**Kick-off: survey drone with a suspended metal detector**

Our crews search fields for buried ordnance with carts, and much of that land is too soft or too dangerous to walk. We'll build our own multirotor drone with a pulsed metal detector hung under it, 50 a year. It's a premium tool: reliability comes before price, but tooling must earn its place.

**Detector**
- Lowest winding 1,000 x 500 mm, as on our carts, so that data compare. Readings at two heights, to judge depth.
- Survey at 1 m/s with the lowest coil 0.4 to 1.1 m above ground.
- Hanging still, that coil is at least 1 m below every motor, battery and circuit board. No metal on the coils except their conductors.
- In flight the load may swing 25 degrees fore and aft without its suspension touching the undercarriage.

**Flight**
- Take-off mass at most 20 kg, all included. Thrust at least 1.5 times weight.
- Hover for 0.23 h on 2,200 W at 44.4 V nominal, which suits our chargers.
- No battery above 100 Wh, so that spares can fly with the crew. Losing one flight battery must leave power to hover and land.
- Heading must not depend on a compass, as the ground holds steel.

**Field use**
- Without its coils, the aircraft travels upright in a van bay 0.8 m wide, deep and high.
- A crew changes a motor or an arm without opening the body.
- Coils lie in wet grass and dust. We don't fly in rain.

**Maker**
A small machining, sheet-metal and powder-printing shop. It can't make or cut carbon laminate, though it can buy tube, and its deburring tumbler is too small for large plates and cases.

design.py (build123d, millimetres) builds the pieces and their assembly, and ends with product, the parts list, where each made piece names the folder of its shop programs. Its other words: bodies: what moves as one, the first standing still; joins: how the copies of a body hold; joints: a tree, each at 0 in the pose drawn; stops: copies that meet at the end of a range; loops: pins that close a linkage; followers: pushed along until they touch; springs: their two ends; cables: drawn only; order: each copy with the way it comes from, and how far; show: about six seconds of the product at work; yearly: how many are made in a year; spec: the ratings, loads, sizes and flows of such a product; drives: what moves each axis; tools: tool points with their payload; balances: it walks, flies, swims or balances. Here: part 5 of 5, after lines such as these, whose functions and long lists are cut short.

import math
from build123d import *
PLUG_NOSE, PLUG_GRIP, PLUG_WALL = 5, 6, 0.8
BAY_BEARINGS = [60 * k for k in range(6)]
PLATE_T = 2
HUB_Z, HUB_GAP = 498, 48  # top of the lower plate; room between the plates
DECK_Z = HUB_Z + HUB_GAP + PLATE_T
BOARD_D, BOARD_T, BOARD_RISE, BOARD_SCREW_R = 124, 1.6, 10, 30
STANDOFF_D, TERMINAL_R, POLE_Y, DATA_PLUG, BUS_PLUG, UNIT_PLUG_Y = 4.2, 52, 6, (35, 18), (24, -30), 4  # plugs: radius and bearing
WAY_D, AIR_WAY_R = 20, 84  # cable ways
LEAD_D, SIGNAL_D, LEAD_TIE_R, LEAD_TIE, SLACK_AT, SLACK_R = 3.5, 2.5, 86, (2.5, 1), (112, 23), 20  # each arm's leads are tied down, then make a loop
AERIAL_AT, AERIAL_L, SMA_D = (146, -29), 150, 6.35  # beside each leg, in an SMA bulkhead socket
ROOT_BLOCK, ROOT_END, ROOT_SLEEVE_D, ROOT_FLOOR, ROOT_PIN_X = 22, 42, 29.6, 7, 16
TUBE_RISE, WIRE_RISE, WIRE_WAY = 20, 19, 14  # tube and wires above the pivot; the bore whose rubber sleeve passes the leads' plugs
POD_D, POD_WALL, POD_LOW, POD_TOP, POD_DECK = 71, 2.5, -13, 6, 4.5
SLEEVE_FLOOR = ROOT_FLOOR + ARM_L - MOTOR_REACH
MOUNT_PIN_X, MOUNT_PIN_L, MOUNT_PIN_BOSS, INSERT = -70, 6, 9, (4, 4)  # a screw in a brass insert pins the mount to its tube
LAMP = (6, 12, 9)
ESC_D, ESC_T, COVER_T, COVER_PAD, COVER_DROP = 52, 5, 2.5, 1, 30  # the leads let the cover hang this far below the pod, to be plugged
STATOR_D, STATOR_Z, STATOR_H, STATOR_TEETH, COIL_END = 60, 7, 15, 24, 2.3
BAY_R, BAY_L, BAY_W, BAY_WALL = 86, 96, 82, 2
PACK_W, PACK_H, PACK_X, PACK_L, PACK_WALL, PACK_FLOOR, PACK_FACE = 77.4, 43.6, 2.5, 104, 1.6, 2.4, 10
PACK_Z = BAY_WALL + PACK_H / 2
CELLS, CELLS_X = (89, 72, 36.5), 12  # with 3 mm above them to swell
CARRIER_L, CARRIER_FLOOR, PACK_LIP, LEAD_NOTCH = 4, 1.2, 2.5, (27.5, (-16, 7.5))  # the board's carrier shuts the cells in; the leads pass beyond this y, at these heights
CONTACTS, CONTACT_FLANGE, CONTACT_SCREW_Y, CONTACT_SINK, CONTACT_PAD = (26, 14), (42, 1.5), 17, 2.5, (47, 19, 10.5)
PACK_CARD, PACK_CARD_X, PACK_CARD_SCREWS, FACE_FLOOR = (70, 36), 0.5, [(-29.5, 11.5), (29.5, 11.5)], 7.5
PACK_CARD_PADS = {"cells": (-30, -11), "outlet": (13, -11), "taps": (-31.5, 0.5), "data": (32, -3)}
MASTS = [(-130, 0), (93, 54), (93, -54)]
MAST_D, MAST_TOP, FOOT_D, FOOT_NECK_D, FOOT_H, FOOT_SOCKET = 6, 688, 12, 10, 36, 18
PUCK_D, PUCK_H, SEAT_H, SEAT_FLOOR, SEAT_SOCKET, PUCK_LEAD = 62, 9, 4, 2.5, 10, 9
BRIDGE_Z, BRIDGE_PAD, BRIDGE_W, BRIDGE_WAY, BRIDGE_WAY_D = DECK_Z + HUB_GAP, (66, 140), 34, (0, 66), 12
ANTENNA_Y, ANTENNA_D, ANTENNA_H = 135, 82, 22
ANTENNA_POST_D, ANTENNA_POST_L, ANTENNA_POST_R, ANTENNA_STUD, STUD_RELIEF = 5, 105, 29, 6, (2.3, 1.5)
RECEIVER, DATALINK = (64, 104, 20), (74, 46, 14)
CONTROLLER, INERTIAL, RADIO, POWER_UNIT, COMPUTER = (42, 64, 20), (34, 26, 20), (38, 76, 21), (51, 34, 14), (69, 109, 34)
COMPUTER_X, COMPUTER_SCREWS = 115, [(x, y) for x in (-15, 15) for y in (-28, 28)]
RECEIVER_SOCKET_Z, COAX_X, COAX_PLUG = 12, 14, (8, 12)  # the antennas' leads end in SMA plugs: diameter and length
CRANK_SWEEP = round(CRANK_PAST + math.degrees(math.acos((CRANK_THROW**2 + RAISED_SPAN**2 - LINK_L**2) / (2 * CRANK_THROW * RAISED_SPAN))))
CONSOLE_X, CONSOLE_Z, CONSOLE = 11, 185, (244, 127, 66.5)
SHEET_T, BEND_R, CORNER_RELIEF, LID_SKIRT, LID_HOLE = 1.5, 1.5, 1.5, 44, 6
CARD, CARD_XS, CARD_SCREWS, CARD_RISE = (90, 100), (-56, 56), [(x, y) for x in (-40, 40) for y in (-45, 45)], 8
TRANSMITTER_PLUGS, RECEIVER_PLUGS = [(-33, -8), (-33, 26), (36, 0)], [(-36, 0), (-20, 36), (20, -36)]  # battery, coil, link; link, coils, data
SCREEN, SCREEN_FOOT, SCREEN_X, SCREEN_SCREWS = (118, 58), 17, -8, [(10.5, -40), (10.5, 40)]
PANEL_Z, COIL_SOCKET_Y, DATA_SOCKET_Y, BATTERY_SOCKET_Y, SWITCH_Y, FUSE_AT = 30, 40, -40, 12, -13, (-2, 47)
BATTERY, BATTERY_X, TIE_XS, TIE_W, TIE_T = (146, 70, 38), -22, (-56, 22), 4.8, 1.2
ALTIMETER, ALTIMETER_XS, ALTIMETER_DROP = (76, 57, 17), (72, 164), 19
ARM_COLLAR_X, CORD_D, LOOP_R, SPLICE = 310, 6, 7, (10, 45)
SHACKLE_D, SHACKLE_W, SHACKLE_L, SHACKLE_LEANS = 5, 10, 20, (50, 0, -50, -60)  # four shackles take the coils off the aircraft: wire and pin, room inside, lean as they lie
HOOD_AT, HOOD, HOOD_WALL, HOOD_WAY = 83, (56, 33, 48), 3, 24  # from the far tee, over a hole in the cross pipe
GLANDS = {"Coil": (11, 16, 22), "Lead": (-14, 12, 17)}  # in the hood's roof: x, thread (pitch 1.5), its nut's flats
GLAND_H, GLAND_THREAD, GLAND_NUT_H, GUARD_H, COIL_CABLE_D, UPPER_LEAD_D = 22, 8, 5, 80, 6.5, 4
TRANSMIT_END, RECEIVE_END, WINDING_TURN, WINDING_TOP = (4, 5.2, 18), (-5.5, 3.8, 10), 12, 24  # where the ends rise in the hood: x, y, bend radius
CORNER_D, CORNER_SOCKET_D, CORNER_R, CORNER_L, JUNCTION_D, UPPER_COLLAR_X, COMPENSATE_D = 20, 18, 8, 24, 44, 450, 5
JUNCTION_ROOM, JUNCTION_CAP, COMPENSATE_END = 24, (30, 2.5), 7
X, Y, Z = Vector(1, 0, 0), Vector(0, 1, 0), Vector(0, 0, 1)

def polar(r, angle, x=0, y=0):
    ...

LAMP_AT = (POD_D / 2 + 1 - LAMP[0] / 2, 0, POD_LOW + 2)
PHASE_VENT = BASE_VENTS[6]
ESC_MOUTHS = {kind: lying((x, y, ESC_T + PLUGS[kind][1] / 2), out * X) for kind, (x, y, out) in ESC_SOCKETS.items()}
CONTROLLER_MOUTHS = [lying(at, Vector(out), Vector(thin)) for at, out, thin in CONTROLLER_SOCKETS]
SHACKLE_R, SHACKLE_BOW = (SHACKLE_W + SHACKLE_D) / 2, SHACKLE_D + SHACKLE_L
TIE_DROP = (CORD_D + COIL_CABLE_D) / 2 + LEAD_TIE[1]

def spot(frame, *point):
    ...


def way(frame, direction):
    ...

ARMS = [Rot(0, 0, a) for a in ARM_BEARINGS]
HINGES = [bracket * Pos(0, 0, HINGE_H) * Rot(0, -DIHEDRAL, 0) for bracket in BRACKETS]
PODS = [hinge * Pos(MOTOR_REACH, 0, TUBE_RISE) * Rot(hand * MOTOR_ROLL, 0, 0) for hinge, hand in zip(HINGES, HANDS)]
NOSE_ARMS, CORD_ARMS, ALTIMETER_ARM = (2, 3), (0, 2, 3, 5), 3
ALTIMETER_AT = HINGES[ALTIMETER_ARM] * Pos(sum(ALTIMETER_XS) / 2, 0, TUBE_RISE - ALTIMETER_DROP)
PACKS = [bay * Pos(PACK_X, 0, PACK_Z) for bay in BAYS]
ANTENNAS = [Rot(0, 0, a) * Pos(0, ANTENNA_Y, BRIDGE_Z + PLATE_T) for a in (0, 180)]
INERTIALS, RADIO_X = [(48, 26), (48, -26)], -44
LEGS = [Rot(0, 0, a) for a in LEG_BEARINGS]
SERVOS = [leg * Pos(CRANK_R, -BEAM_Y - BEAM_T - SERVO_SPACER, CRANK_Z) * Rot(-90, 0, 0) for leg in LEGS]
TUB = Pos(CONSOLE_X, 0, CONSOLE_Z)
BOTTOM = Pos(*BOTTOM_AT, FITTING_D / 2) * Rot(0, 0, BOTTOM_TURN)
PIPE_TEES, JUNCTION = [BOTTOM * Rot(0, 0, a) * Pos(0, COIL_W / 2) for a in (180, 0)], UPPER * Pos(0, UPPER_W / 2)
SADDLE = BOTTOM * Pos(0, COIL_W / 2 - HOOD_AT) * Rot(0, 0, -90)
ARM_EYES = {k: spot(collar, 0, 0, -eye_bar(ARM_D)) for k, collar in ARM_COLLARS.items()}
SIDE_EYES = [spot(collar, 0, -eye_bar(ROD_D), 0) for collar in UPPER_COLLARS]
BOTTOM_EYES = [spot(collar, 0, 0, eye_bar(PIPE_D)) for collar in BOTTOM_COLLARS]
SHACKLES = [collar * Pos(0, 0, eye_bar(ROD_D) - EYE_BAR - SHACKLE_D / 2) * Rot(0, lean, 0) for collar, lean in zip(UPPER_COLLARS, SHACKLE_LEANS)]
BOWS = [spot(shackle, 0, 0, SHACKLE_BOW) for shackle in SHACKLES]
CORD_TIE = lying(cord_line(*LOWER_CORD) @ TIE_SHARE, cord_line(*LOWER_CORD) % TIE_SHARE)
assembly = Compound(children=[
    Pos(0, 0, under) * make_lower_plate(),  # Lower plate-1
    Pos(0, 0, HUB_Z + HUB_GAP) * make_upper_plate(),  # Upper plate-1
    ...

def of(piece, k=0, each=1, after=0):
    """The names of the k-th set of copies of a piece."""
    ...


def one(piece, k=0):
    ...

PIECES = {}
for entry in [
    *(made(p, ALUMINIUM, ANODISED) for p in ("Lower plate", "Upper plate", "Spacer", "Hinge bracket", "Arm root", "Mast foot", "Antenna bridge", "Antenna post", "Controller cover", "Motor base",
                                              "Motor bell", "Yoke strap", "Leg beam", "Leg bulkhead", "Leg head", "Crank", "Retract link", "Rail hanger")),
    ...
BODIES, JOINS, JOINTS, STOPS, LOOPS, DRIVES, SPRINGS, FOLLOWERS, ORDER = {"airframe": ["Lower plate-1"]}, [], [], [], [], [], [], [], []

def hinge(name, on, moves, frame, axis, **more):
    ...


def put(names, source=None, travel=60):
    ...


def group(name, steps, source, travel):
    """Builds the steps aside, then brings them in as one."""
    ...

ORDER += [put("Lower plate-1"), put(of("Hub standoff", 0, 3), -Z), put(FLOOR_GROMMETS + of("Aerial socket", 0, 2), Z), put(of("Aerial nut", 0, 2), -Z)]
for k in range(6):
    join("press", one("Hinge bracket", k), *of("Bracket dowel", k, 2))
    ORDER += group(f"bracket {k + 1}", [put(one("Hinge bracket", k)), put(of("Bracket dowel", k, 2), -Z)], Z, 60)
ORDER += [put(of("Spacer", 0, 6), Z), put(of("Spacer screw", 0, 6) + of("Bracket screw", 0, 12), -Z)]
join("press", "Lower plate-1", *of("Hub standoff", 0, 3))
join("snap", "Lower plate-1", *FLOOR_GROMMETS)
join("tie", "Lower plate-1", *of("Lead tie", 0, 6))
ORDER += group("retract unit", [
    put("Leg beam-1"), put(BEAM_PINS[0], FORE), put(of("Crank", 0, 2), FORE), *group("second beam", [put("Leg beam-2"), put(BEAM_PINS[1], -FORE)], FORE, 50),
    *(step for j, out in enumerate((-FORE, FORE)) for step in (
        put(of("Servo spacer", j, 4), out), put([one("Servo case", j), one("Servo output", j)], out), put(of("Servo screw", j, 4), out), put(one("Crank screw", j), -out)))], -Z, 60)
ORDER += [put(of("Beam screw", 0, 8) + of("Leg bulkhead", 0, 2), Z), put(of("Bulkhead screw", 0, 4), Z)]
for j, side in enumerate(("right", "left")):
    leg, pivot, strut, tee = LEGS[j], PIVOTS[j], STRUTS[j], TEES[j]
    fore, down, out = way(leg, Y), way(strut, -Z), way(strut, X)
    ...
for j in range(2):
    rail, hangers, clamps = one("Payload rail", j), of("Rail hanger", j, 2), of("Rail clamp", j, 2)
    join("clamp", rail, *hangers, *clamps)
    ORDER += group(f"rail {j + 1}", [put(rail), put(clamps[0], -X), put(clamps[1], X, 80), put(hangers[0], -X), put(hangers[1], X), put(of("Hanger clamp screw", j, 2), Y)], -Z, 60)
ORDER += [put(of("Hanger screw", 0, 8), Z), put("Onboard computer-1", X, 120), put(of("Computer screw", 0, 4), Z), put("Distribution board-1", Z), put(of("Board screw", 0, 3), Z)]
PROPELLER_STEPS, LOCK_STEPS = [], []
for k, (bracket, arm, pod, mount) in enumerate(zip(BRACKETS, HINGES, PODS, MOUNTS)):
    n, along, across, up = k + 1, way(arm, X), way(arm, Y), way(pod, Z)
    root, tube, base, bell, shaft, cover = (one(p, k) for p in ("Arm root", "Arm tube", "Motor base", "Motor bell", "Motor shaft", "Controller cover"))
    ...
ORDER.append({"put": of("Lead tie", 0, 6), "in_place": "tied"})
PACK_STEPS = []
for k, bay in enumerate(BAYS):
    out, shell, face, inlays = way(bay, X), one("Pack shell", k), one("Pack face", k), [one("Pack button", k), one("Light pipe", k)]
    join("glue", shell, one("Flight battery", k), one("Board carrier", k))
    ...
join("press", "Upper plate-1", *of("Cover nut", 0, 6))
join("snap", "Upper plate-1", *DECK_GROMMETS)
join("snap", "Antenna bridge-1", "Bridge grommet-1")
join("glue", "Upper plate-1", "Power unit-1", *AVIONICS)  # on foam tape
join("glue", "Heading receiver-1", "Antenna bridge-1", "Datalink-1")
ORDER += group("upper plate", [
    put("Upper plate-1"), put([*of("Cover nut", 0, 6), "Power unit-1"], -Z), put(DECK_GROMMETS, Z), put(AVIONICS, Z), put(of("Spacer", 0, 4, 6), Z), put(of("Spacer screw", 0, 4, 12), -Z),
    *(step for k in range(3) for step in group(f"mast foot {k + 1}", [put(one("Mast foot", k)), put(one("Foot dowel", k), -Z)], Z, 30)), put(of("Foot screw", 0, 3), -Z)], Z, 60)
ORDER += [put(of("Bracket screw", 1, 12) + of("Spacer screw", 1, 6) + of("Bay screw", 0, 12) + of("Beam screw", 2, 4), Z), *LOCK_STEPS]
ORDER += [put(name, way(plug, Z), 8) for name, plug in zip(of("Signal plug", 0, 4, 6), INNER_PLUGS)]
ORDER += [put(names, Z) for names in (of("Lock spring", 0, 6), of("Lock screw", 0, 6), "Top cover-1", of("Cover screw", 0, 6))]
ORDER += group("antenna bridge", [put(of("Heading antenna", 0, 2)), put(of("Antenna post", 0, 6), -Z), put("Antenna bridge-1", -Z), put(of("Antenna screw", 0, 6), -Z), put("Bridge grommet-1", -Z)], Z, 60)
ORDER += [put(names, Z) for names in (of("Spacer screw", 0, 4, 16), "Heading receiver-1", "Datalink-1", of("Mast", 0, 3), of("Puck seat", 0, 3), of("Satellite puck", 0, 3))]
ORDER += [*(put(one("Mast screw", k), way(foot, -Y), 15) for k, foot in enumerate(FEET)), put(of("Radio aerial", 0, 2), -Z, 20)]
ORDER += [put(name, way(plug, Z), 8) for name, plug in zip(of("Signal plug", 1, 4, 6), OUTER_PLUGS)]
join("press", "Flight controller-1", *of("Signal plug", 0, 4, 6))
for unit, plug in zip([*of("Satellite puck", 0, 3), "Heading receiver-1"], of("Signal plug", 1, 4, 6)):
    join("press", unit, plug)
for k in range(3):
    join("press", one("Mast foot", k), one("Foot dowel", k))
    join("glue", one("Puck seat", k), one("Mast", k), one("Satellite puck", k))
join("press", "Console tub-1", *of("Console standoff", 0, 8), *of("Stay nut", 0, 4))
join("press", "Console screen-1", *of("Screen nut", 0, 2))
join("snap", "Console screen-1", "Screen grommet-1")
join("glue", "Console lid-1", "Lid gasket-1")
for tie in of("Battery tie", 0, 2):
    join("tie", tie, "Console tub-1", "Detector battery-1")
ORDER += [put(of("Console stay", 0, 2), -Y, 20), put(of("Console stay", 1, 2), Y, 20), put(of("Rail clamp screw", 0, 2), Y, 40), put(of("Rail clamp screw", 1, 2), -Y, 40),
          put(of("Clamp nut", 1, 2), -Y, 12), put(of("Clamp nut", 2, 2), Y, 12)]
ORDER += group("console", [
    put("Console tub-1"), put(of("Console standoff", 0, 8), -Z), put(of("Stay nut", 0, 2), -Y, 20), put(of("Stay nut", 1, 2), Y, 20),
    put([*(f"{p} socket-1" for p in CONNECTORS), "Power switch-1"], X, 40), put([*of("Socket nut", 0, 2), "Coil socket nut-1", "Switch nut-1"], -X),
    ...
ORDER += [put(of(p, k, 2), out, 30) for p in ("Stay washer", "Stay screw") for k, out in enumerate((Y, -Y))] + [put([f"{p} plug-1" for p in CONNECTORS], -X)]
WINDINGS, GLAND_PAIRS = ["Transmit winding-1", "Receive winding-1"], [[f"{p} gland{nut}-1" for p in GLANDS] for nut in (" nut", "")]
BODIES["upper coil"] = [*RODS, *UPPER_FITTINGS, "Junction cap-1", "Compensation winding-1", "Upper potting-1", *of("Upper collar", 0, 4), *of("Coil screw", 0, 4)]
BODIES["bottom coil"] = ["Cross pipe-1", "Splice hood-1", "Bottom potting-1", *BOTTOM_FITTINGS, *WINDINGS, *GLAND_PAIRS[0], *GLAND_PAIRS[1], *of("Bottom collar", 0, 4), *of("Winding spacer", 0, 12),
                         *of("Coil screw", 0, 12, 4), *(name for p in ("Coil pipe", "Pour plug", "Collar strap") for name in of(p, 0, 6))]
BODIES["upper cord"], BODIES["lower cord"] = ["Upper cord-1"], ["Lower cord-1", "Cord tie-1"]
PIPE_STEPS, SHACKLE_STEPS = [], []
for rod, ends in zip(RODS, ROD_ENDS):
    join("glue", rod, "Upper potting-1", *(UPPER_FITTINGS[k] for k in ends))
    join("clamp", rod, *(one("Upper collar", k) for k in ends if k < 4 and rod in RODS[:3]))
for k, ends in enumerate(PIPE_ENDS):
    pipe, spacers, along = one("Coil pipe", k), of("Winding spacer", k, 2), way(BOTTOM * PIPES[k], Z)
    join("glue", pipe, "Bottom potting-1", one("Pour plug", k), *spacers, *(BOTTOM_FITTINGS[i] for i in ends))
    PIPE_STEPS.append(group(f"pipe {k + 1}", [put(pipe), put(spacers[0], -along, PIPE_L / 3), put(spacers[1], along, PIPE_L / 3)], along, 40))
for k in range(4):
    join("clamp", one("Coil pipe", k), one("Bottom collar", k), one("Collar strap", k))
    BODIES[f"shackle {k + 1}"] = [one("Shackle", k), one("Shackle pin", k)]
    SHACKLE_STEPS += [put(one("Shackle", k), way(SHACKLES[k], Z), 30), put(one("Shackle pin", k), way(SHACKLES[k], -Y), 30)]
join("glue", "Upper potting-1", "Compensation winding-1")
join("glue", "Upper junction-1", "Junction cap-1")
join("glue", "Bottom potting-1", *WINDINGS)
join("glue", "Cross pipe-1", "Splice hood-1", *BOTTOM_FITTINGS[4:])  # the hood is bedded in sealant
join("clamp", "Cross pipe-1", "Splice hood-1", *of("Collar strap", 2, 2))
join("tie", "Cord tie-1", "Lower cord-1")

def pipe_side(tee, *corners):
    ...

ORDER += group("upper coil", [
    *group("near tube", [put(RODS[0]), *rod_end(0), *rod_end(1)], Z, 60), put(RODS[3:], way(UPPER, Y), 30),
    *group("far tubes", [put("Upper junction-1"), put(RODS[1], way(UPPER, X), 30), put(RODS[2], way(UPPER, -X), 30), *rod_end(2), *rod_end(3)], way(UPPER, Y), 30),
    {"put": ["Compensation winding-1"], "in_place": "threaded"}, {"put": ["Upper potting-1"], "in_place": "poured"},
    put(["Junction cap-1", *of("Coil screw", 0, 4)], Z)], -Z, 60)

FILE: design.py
ORDER += group("bottom coil", [
    *group("near pipes", pipe_side("Pipe tee-1", 0, 1), Z, 60), *PIPE_STEPS[4], *PIPE_STEPS[5], put("Cross pipe-1", way(BOTTOM, Y), 40), *group("far pipes", pipe_side("Pipe tee-2", 2, 3), way(BOTTOM, Y), 40),
    *({"put": [winding], "in_place": "threaded"} for winding in WINDINGS), {"put": ["Bottom potting-1"], "in_place": "poured"}, put(of("Pour plug", 0, 6) + of("Collar strap", 0, 6), -Z),
    *group("hood", [put("Splice hood-1"), put(GLAND_PAIRS[0], -Z), put(GLAND_PAIRS[1], Z)], Z, 60),
    put(of("Bottom collar", 0, 4), Z), put(of("Coil screw", 0, 12, 4), Z)], Z, 60)
ORDER += [*SHACKLE_STEPS, {"put": ["Upper cord-1", "Lower cord-1"], "in_place": "tied"}, {"put": ["Cord tie-1"], "in_place": "tied"}, *PROPELLER_STEPS, *PACK_STEPS]
for name, on, moves, at, axis in (("upper swing", "arm 6", "upper cord", ARM_EYES[5], Z), ("upper level", "upper cord", "shackle 2", BOWS[1], Z),
                                  ("bottom swing", "upper coil", "lower cord", SIDE_EYES[0], X), ("bottom level", "lower cord", "bottom coil", BOTTOM_EYES[0], X)):
    JOINTS.append({"name": name, "type": "ball", "on": on, "moves": moves, "at": at, "axis": axis, "slack": True, "lifted": True})
for n, shackle in enumerate(SHACKLES, 1):
    hinge(f"shackle {n}", *("upper coil", f"shackle {n}")[::-1 if n == 2 else 1], shackle, Y, slack=True)


# Supply rails, and what hangs on them:
#   44.4 V, 50 A in hover, 115 A at most: six packs as three strings of two, each with a 50 A fuse, joined on the distribution board.
#     Each pack's board guards its cells and keeps its contacts dead until it is switched on. The button of any pack wakes all six over
#     the data pair; they charge the rail through resistors, then close their main switches if their voltages agree. They report
#     voltage, current, charge and heat to the flight controller over the same pair, and a long press switches them all off.
#     The button is fed from the first cell, so it also starts a pack that has shut down for storage or at undervoltage.
#     Each arm's power pair feeds its speed controller (25 A), which drives the three motor leads, senses the rotor
#     through them and lights the lamp; a signal lead brings its command from the flight controller. All four leads plug
#     into the speed controller, and their plugs pass the arm's bores, so a motor, controller or arm is changed without opening the hub.
#   18 V 3 A from the power unit: flight controller, radio, heading receiver, onboard computer, altimeter.
#   7.4 V 8 A from the power unit: both retract servos (4 A stalled), each with its own driver and potentiometer,
#     and a signal lead from the flight controller.
#   5 V from flight controller and heading receiver: inertial sensors, satellite pucks, datalink.
#   12.8 V, 7 A pulses at 25% duty, from the detector battery through the panel's 5 A fuse and switch: transmitter board and transmit winding.
#     The link lead feeds the receiver board, which reads the other two windings and reports to the computer by RS-232.
#     The coil cable has a pair for each of the three windings, and a screen. Case and screen are bonded to the receiver's ground at one of its screws.
# There are no brakes and no stop button: the motors are stopped over the radio, whose two aerials hang below the hub.
CABLES, HERE, LEAD, LIVE, CORD = [], Location(), "black rubber", "red rubber", "black fabric"


def cable(d, finish, leaves, arrives, *runs):
    """Each run is a body, a frame and points in it; leaves and arrives are directions in the first and last frame. A point may bring its own direction."""
    stations = [(body, frame, *point) for body, frame, *points in runs for point in points]
    places = [spot(frame, *point[:3]) for _, frame, *point in stations]
    legs = [(b - a).normalized() for a, b in zip(places, places[1:])]
    ways = [way(runs[0][1], leaves), *(way(frame, point[3]) if point[3:] else (a + b).normalized() for (_, frame, *point), a, b in zip(stations[1:], legs, legs[1:])), way(runs[-1][1], arrives)]
    CABLES.append({"d": d, "finish": finish, "through": [[body, place, along] for (body, *_), place, along in zip(stations, places, ways)]})


def fixed(frame, *points):
    return ("airframe", frame, *points)


HUB, DECK = Pos(0, 0, HUB_Z), Pos(0, 0, DECK_Z)
BOARD_TOP, UNIT_LOW = BOARD_RISE + BOARD_T - PLATE_T, HUB_GAP - POWER_UNIT[2]
CONTACT_BACK = CONTACT_PAD[2] - 1
for k, a in enumerate(BAY_BEARINGS):
    hub, back, aside = Rot(0, 0, a) * HUB, BAY_R + BAY_WALL - CONTACT_BACK, 1 if k % 2 else -1
    for side, finish in ((1, LIVE), (-1, LEAD)):  # ring lugs on screw terminals
        cable(4, finish, -X, -X, fixed(hub, (back, side * POLE_Y, PACK_Z), (TERMINAL_R + 3, side * POLE_Y, BOARD_TOP + 6)))
    cable(1.5, LEAD, -X, -Z, fixed(hub, (back, aside * 3, PACK_Z + 4), (46, aside * 9, 28), (*polar(DATA_PLUG[0], aside * DATA_PLUG[1]), BOARD_TOP + 6)))


def strip(pack, finish, y, z, arrives, *ends):
    """A flat lead from the pack's socket, along one side of the cells."""
    side, gap, flank = math.copysign(1, y), CELLS_X - 0.75, CELLS[1] / 2 + 0.55
    cable(0.8, finish, X, arrives, fixed(pack, (CONTACT_BACK - 0.7, y, z), (gap, y + side * 2.5, z, side * Y), (gap, side * (flank - 3.5), z, side * Y), (gap + 3.5, side * flank, z, X), *ends))


CELLS_END, CARD_BACK, FLANK = CELLS_X + CELLS[0], PACK_L + CARRIER_L + PACK_CARD_X, CELLS[1] / 2 + 0.55
for pack in PACKS:
    (out_y, out_z), (data_y, data_z), bend_x = PACK_CARD_PADS["outlet"], PACK_CARD_PADS["data"], CELLS_END - 2.5
    strip(pack, LIVE, POLE_Y, -3, -Y, (bend_x, FLANK, -12, X), (CELLS_END + 0.4, FLANK - 3.5, -12))
    strip(pack, LEAD, -POLE_Y, -3, X, (CELLS_END - 0.5, -FLANK, -5, X), (PACK_L + 0.5, 5 - FLANK, -5, Y), (PACK_L + 0.5, out_y - 4, out_z, Y), (CARD_BACK, out_y, out_z))
    strip(pack, LEAD, 2, 4, X, (CELLS_END - 1, FLANK, data_z, X), (CARD_BACK, data_y, data_z))
    for d, pad in ((3, "cells"), (1.5, "taps")):
        cable(d, LEAD, X, X, fixed(pack, (CELLS_END, *PACK_CARD_PADS[pad]), (CARD_BACK, *PACK_CARD_PADS[pad])))
# The power unit's lead is long enough to be plugged while the upper plate is held aside
cable(4, LEAD, Y, Y, fixed(HUB, (0, UNIT_PLUG_Y + 12, BOARD_TOP + 3), (0, 26, BOARD_TOP + 3, Y), (0, 38, 25), (14, 35, 39), (38, 18, 41), (40, -12, 34), (26, -34, 40), (6, -34, 41), (0, -POWER_UNIT[1] / 2, 41)))
cable(2, LEAD, Z, Y, fixed(HUB, (*polar(*BUS_PLUG), BOARD_TOP + 6), (25, -22, 28), (16, -42, 36)), fixed(DECK, (4, -46, -1), (8, -CONTROLLER[1] / 2, 6)))
for leg, side in zip(LEGS, (1, -1)):
    cable(1.8, LEAD, Z, -side * Y, fixed(leg * HUB, (*AERIAL_AT, 11), (142, -26, 25), (126, -14, 32), (110, -6.3, 32, -X), (94, -4, 35), (AIR_WAY_R, 0, HUB_GAP, Z)),
          fixed(DECK, (-12, side * 79, 11), (-38, side * 58, 12), (RADIO_X, side * RADIO[1] / 2, 12)))


def slack(y, r):
    """The loop in the hub that lets an arm fold; it gives up 35 mm before it is bent too tight."""
    (x, z), aside = SLACK_AT, LEAD_D + 0.1
    return [(LEAD_TIE_R, y, LEAD_D / 2 + SLACK_R - r, X), (x, y - aside, z - r, X), (x + r, y - aside, z, Z), (x, y, z + r, -X), (x - r, y + aside, z, -Z), (x, y + aside, z - r, X), (x + 16, y + aside, z - r + 8)]


def coiled(first):
    """Three loose turns in the arm's tube: the 50 mm that let the controller out of its pod."""
    return [(-300 + 15 * k, *polar(7.5, first + 90 * k)) for k in range(13)]


def plugged(kind, aside=0):
    """Where a lead leaves its plug, in the pod."""
    return spot(Pos(0, aside, POD_LOW + COVER_PAD) * ESC_MOUTHS[kind], 0, 0, PLUG_GRIP)


cable(3, LEAD, Y, -Y, fixed(DECK, (0, POWER_UNIT[1] / 2, -10), (0, 31, -13), (0, 42, -1), (0, CONTROLLER[1] / 2, 13)))
for k, (arm, hinge_at, pod) in enumerate(zip(ARMS, HINGES, PODS)):
    body, hub = f"arm {k + 1}", arm * HUB
    side, x = (1, 3 - 3 * k) if k < 3 else (-1, 3 * k - 12)
    for out, finish in ((1, LIVE), (-1, LEAD)):
        y = out * LEAD_D / 2
        cable(LEAD_D, finish, X, X, fixed(hub, (BOARD_D / 2, 2 * y, BOARD_TOP + 4), *slack(y, SLACK_R), (146, y, 24)), (body, hinge_at, (-4, y, WIRE_RISE - 1.5, X), (ROOT_END, y, WIRE_RISE - 1.5)),
              (body, pod, *coiled(out * 45 - 90), (MOUNT_PIN_X, y, -6, X), (SLEEVE_FLOOR, y, -6, X), plugged("Power", out * 2.5)))
    cable(SIGNAL_D, LEAD, side * Y, X, fixed(DECK, (x, side * CONTROLLER[1] / 2, 10), (x, side * 46, -1), (x * 5, side * 53, -16)), fixed(hub, (66, 0, 22), *slack(0, SLACK_R - 3), (146, 0, 28)),
          (body, hinge_at, (-4, 0, WIRE_RISE + 2.5, X), (ROOT_END, 0, WIRE_RISE + 2.5)), (body, pod, *coiled(90), (MOUNT_PIN_X, 0, 0, X), (-34, -1, -1), (-24, -8, -3), plugged("Signal")))
    for i in (-1, 0, 1):  # the motor's leads curl round the controller
        x, y = PHASE_VENT[0], PHASE_VENT[1] - 2.1 * i
        cable(2, LEAD, -Z, -X, (body, pod, (x, y, POD_TOP + STATOR_Z - COIL_END), (x, y, 4, -Z), (x + 2.5, y, -2), (x + 8.5, y + 1, -4.4), (18 + 1.8 * i, -14 - i, -4.4), (22 + 2.1 * i, 0, -4.4, Y), plugged("Phase", 3.5 * i)))
    cable(1.5, LEAD, Y, X, (body, pod, (LAMP_AT[0] - 2.2, LAMP[1] / 2, -9), (26, 17, -7), (14, 25, -5), (0, 25, -5, -X), (-17, 24, -5, -X), (-23.5, 18, -5, -Y), plugged("Lamp")))
for a, servo in zip((0, 180), SERVOS):
    cable(3, LEAD, X, X, fixed(Rot(0, 0, a) * HUB, (POWER_UNIT[0] / 2, 0, UNIT_LOW + 6), (52, 0, UNIT_LOW + 2), (68, 0, 18), (67, 2, -2), (62, 7, -20)), fixed(servo, (-30.3, 0, -22)))
    cable(1.5, LEAD, Y, X, fixed(Rot(0, 0, a) * DECK, (8, CONTROLLER[1] / 2, 15), (5, 46, -1), (22, 44, -10)), fixed(Rot(0, 0, a) * HUB, (56, 12, 36), (68, 2.5, 18), (66, 4.5, -2), (61, 9, -18)), fixed(servo, (-30.3, 2.5, -22)))
cable(3, LEAD, X, X, fixed(DECK, (CONTROLLER[0] / 2, 0, 12), (46, 0, 11), (60, 0, -1)), fixed(HUB, (68, 0, 30), (70, -1, 14), (68, -2, -2), (COMPUTER_X - COMPUTER[0] / 2, -8, -18)))
for x, y in INERTIALS:
    cable(2.5, LEAD, -X, -X, fixed(DECK, (x - INERTIAL[0] / 2, y, 10), (CONTROLLER[0] / 2, y, 10)))
cable(2.5, LEAD, Z, -Z, fixed(DECK, (RADIO_X + 10, -20, RADIO[2]), (-24, -20, 30), (-14, -20, CONTROLLER[2])))
PUCK_Z, INNER_ENDS = MAST_TOP - DECK_Z - PLUG_GRIP, [spot(mouth, 0, 0, PLUG_GRIP) for mouth in CONTROLLER_MOUTHS]
cable(2.5, LEAD, -Z, -Z, fixed(DECK, (MASTS[0][0] + PUCK_LEAD, 0, PUCK_Z), (-124, 0, 100), (-122, 0, 36), (-112, 0, 10), (-96, 0, 7), (-78, 0, 14), (-60, 0, 27), (-21, 0, 37, X), INNER_ENDS[0]))
for (x, y), end in zip(MASTS[1:], INNER_ENDS[1:]):
    side = y / abs(y)
    cable(2.5, LEAD, -Z, -side * Y, fixed(DECK, (x - PUCK_LEAD, y, PUCK_Z), (x - 6, y, 100), (x - PUCK_LEAD, y, 40), (x - PUCK_LEAD, y, 22), (70, side * 49, 9), (25, side * 48, 9, -X), end))
for antenna in ANTENNAS:
    cable(3, LEAD, -Z, -Y, fixed(antenna, (0, 0, ANTENNA_POST_L - 12), (0, -4, 50), (8, -34, 16), (COAX_X, RECEIVER[1] / 2 + COAX_PLUG[1] - ANTENNA_Y, RECEIVER_SOCKET_Z)))
cable(2.5, LEAD, Y, -Z, fixed(Pos(0, 0, BRIDGE_Z + PLATE_T), (0, RECEIVER[1] / 2 + PLUG_GRIP, RECEIVER_SOCKET_Z), (*BRIDGE_WAY, 3, -Z)),
      fixed(DECK, (*BRIDGE_WAY, 36, -Z), (0, 52, 26, -Y), (0, 29, 35, -Y), INNER_ENDS[3]))
cable(2.5, LIVE, -Y, -Z, fixed(Pos(0, 0, BRIDGE_Z + PLATE_T + RECEIVER[2]), (-10, -DATALINK[1] / 2, 9), (-10, -35, 9), (-10, -44, 0)))
cable(3, LEAD, -X, X, (f"arm {ALTIMETER_ARM + 1}", ALTIMETER_AT, (-ALTIMETER[0] / 2, 0, -12), (-75, 0, -17)), fixed(HUB, (-152, -76, -34), (-120, -40, -22), (-80, -8, -26), (-30, 0, -12), (30, -4, -12), (COMPUTER_X - COMPUTER[0] / 2, -24, -18)))

# In the console
PIN_X, LEVER_X, CARD_TOP = -CONSOLE[0] / 2 + 9, -CONSOLE[0] / 2 + SHEET_T + 13, CARD_RISE + BOARD_T
(BATTERY_IN, COIL_OUT, LINK_OUT), (LINK_IN, COILS_IN, DATA_OUT) = ([Vector(x + u, v, CARD_TOP + 6) for u, v in plugs] for x, plugs in zip(CARD_XS, (TRANSMITTER_PLUGS, RECEIVER_PLUGS)))
FUSE_X = -CONSOLE[0] / 2 + 28
cable(2, LIVE, X, -Y, fixed(TUB, (PIN_X, BATTERY_SOCKET_Y - 3, PANEL_Z + 3), (-104, 12, 40), (FUSE_X - 8, FUSE_AT[0] + 5, FUSE_AT[1])))
cable(2, LIVE, X, -X, fixed(TUB, (FUSE_X, *FUSE_AT), (FUSE_X + 7, -6, 40), (LEVER_X, SWITCH_Y + 2, PANEL_Z + 3)))
cable(2, LIVE, X, -Z, fixed(TUB, (LEVER_X, SWITCH_Y - 2, PANEL_Z), BATTERY_IN - Y * 2))
cable(2, LEAD, X, -Z, fixed(TUB, (PIN_X, BATTERY_SOCKET_Y + 3, PANEL_Z), BATTERY_IN + Y * 2))
cable(3.5, LEAD, X, -Z, fixed(TUB, (PIN_X, COIL_SOCKET_Y - 2, PANEL_Z), COIL_OUT))
cable(3.5, LEAD, X, -Z, fixed(TUB, (PIN_X, COIL_SOCKET_Y + 2, PANEL_Z + 3), (-80, 36, 46), (-36, 8, 42), (SCREEN_X, 3, 34), (14, 14, 36), COILS_IN))
cable(3, LEAD, X, -Z, fixed(TUB, (PIN_X, DATA_SOCKET_Y, PANEL_Z), (-80, -34, 44), (-36, -8, 42), (SCREEN_X, -3, 34), (40, -18, 38), DATA_OUT))
cable(3, LEAD, Z, -Z, fixed(TUB, LINK_OUT, (SCREEN_X, 0, 28), LINK_IN))

# Round the console, and down to the coils
PLUG_X, PLUG_Z = CONSOLE_X - CONSOLE[0] / 2 - 72, CONSOLE_Z + PANEL_Z
cable(5, LEAD, -X, X, fixed(HERE, (CONSOLE_X + BATTERY_X - BATTERY[0] / 2, BATTERY_SOCKET_Y, 272), (-140, BATTERY_SOCKET_Y, 268), (-186, BATTERY_SOCKET_Y, 257), (-204, BATTERY_SOCKET_Y, 235), (PLUG_X, BATTERY_SOCKET_Y, PLUG_Z)))
cable(5, LEAD, -Z, X, fixed(HERE, (100, -45, HUB_Z - PLATE_T - COMPUTER[2]), (116, -52, 420), (155, -55, 374), (104, -52, 326), (30, -50, 280), (-100, -48, 264), (-180, -44, 258), (-204, -42, 236), (PLUG_X, DATA_SOCKET_Y, PLUG_Z)))
(COIL_X, *_), (LEAD_X, *_), GLAND_END = *GLANDS.values(), HOOD[2] - GLAND_THREAD
cable(COIL_CABLE_D, LEAD, -X, -Z, fixed(HERE, (PLUG_X, COIL_SOCKET_Y, PLUG_Z), (-309, 20, 205), (-415, -60, 120)), ("upper coil", HERE, (-665, -162, 30)),
      ("lower cord", HERE, (-921, -351, 15), (-964, -493, 35), (-758, -630, 78)), ("lower cord", CORD_TIE, (0, -TIE_DROP, 0, X)),
      ("bottom coil", HERE, (-376, -804, 48), (-209, -818, 51), (-118, -770, 80), (-94, -735, 150), (-132, -715, 226), (-196, -712, 258), (-254, -714, 222)),
      ("bottom coil", SADDLE, (COIL_X, 0, HOOD[2] + GUARD_H, -Z), (COIL_X, 0, GLAND_END)))
cable(UPPER_LEAD_D, LEAD, -Y, -Z, ("upper coil", JUNCTION, (0, -JUNCTION_ROOM / 2, 0), (0, -JUNCTION_D, 0, -Y)), ("upper coil", HERE, (10, -66, 6), (40, -163, 8), (29, -262, 28), (-128, -420, 30)),
      ("bottom coil", HERE, (-205, -570, 56), (-295, -662, 68), (-340, -682, 108), (-316, -690, 152), (-277, -690, 136)), ("bottom coil", SADDLE, (LEAD_X, 0, HOOD[2] + GLAND_H, -Z), (LEAD_X, 0, GLAND_END)))
# In the hood the coil cable parts into three pairs: to the transmit winding, to the receive winding, and on into the upper coil's lead
for side, finish in ((1, LIVE), (-1, LEAD)):
    for d, leaves, (x, y, _) in ((2, 1.8, TRANSMIT_END), (1.2, 0, RECEIVE_END)):
        cable(d, finish, -Z, -Z, ("bottom coil", SADDLE, (COIL_X + leaves, side * 1.8, GLAND_END), (x, side * y, WINDING_TOP)))
    cable(1.2, finish, -Z, Z, ("bottom coil", SADDLE, (COIL_X - 1.8, side * 0.7, GLAND_END), ((COIL_X + LEAD_X) / 2, side * 0.7, GLAND_END - 10, -X), (LEAD_X, side * 0.7, GLAND_END)))
    cable(1.2, finish, Y, side * X, ("upper coil", JUNCTION, (side * 0.7, -JUNCTION_ROOM / 2, 0), (side * COMPENSATE_END, 0, 0)))

# The other six cords
for k, corner, first, *rest in ((0, 2, (450, 159, 369), (519, 64, 168), (566, 20, 96)), (2, 3, (-380, 159, 324), (-322, 115, 170), (-290, 98, 96)),
                                (3, 0, (-349, -325, 442), (-301, -411, 318), (-317, -458, 196), (-330, -440, 123))):
    bow, splice = (0, 0, SHACKLE_BOW + SHACKLE_D / 2), (0, 0, SHACKLE_BOW + SHACKLE_D / 2 + SPLICE[1])
    cable(CORD_D, CORD, -Z, -Z, (f"arm {k + 1}", HERE, ARM_EYES[k], first), ("upper coil", HERE, *rest), (f"shackle {corner + 1}", SHACKLES[corner], (*splice, -Z), bow))
    cable(SPLICE[0], CORD, -Z, -Z, (f"shackle {corner + 1}", SHACKLES[corner], splice, bow))
for corner, leaves, near, far, arrives in ((1, -Y, [(462, -567, 11)], [(395, -773, 10), (295, -954, 20), (190, -1066, 84)], Vector(-0.3, -0.6, -1)),
                                           (2, Vector(-1, 0, 0.6), [(452, 34, 26), (400, -150, 34)], [(298, -440, 32), (232, -560, 52)], Vector(-0.5, -1, 0)),
                                           (3, Vector(-1, 0, 0.6), [(-447, 62, 34), (-442, -61, 71), (-468, -208, 56)], [(-597, -310, 21), (-700, -437, 20)], Vector(0, -1, 0.1))):
    eye, arrives = BOTTOM_EYES[corner], arrives.normalized()
    splice = eye - arrives * SPLICE[1]
    cable(CORD_D, CORD, leaves, arrives, ("upper coil", HERE, SIDE_EYES[corner], *near), ("bottom coil", HERE, *far, (*splice, arrives), eye))
    cable(SPLICE[0], CORD, arrives, arrives, ("bottom coil", HERE, splice, eye))  # the sleeve over its splice


def flying(turns, seconds, **moves):
    return {"move": {**{f"rotor {n}": 360 * turns for n in range(1, 7)}, **{name.replace("__", ".").replace("_", " "): value for name, value in moves.items()}}, "seconds": seconds, "steady": True}


SHOW = [flying(2, 1),
        flying(5, 1.5, upper_swing__lean=-23, upper_level__lean=23, upper_level__turn=2, bottom_swing__turn=96, bottom_level__turn=-96),
        flying(6, 0.5, bottom_swing__lean=27, bottom_level__tilt=-27),
        flying(9, 1.5, right_retract=CRANK_SWEEP, left_retract=CRANK_SWEEP, upper_swing__tilt=-6, upper_level__tilt=6),
        flying(12, 1.5, right_retract=0, left_retract=0, upper_swing__tilt=4, upper_level__tilt=-4)]

product = {
    "name": "Hexacopter survey drone with a suspended metal detector",
    "yearly": 50,
    "pieces": PIECES, "bodies": BODIES, "joins": JOINS, "joints": JOINTS, "stops": STOPS, "loops": LOOPS, "springs": SPRINGS, "followers": FOLLOWERS,
    "drives": DRIVES, "cables": CABLES, "order": ORDER, "show": SHOW,
    "tools": [{"on": "Cross pipe-1", "at": BOTTOM.position, "payload_kg": 0}],  # the coil's centre; the detector is the whole payload
    "balances": True,
    "spec": {"grams": 16700, "volts": 44.4, "watts": 2200, "run_hours": 0.23,  # 9.5 kg aircraft, 6.8 kg detector, 0.4 kg computer and altimeter
             "loads": [{"on": one("Propeller yoke", k), "newtons": 50, "way": way(pod, Z)} for k, pod in enumerate(PODS)]},
}
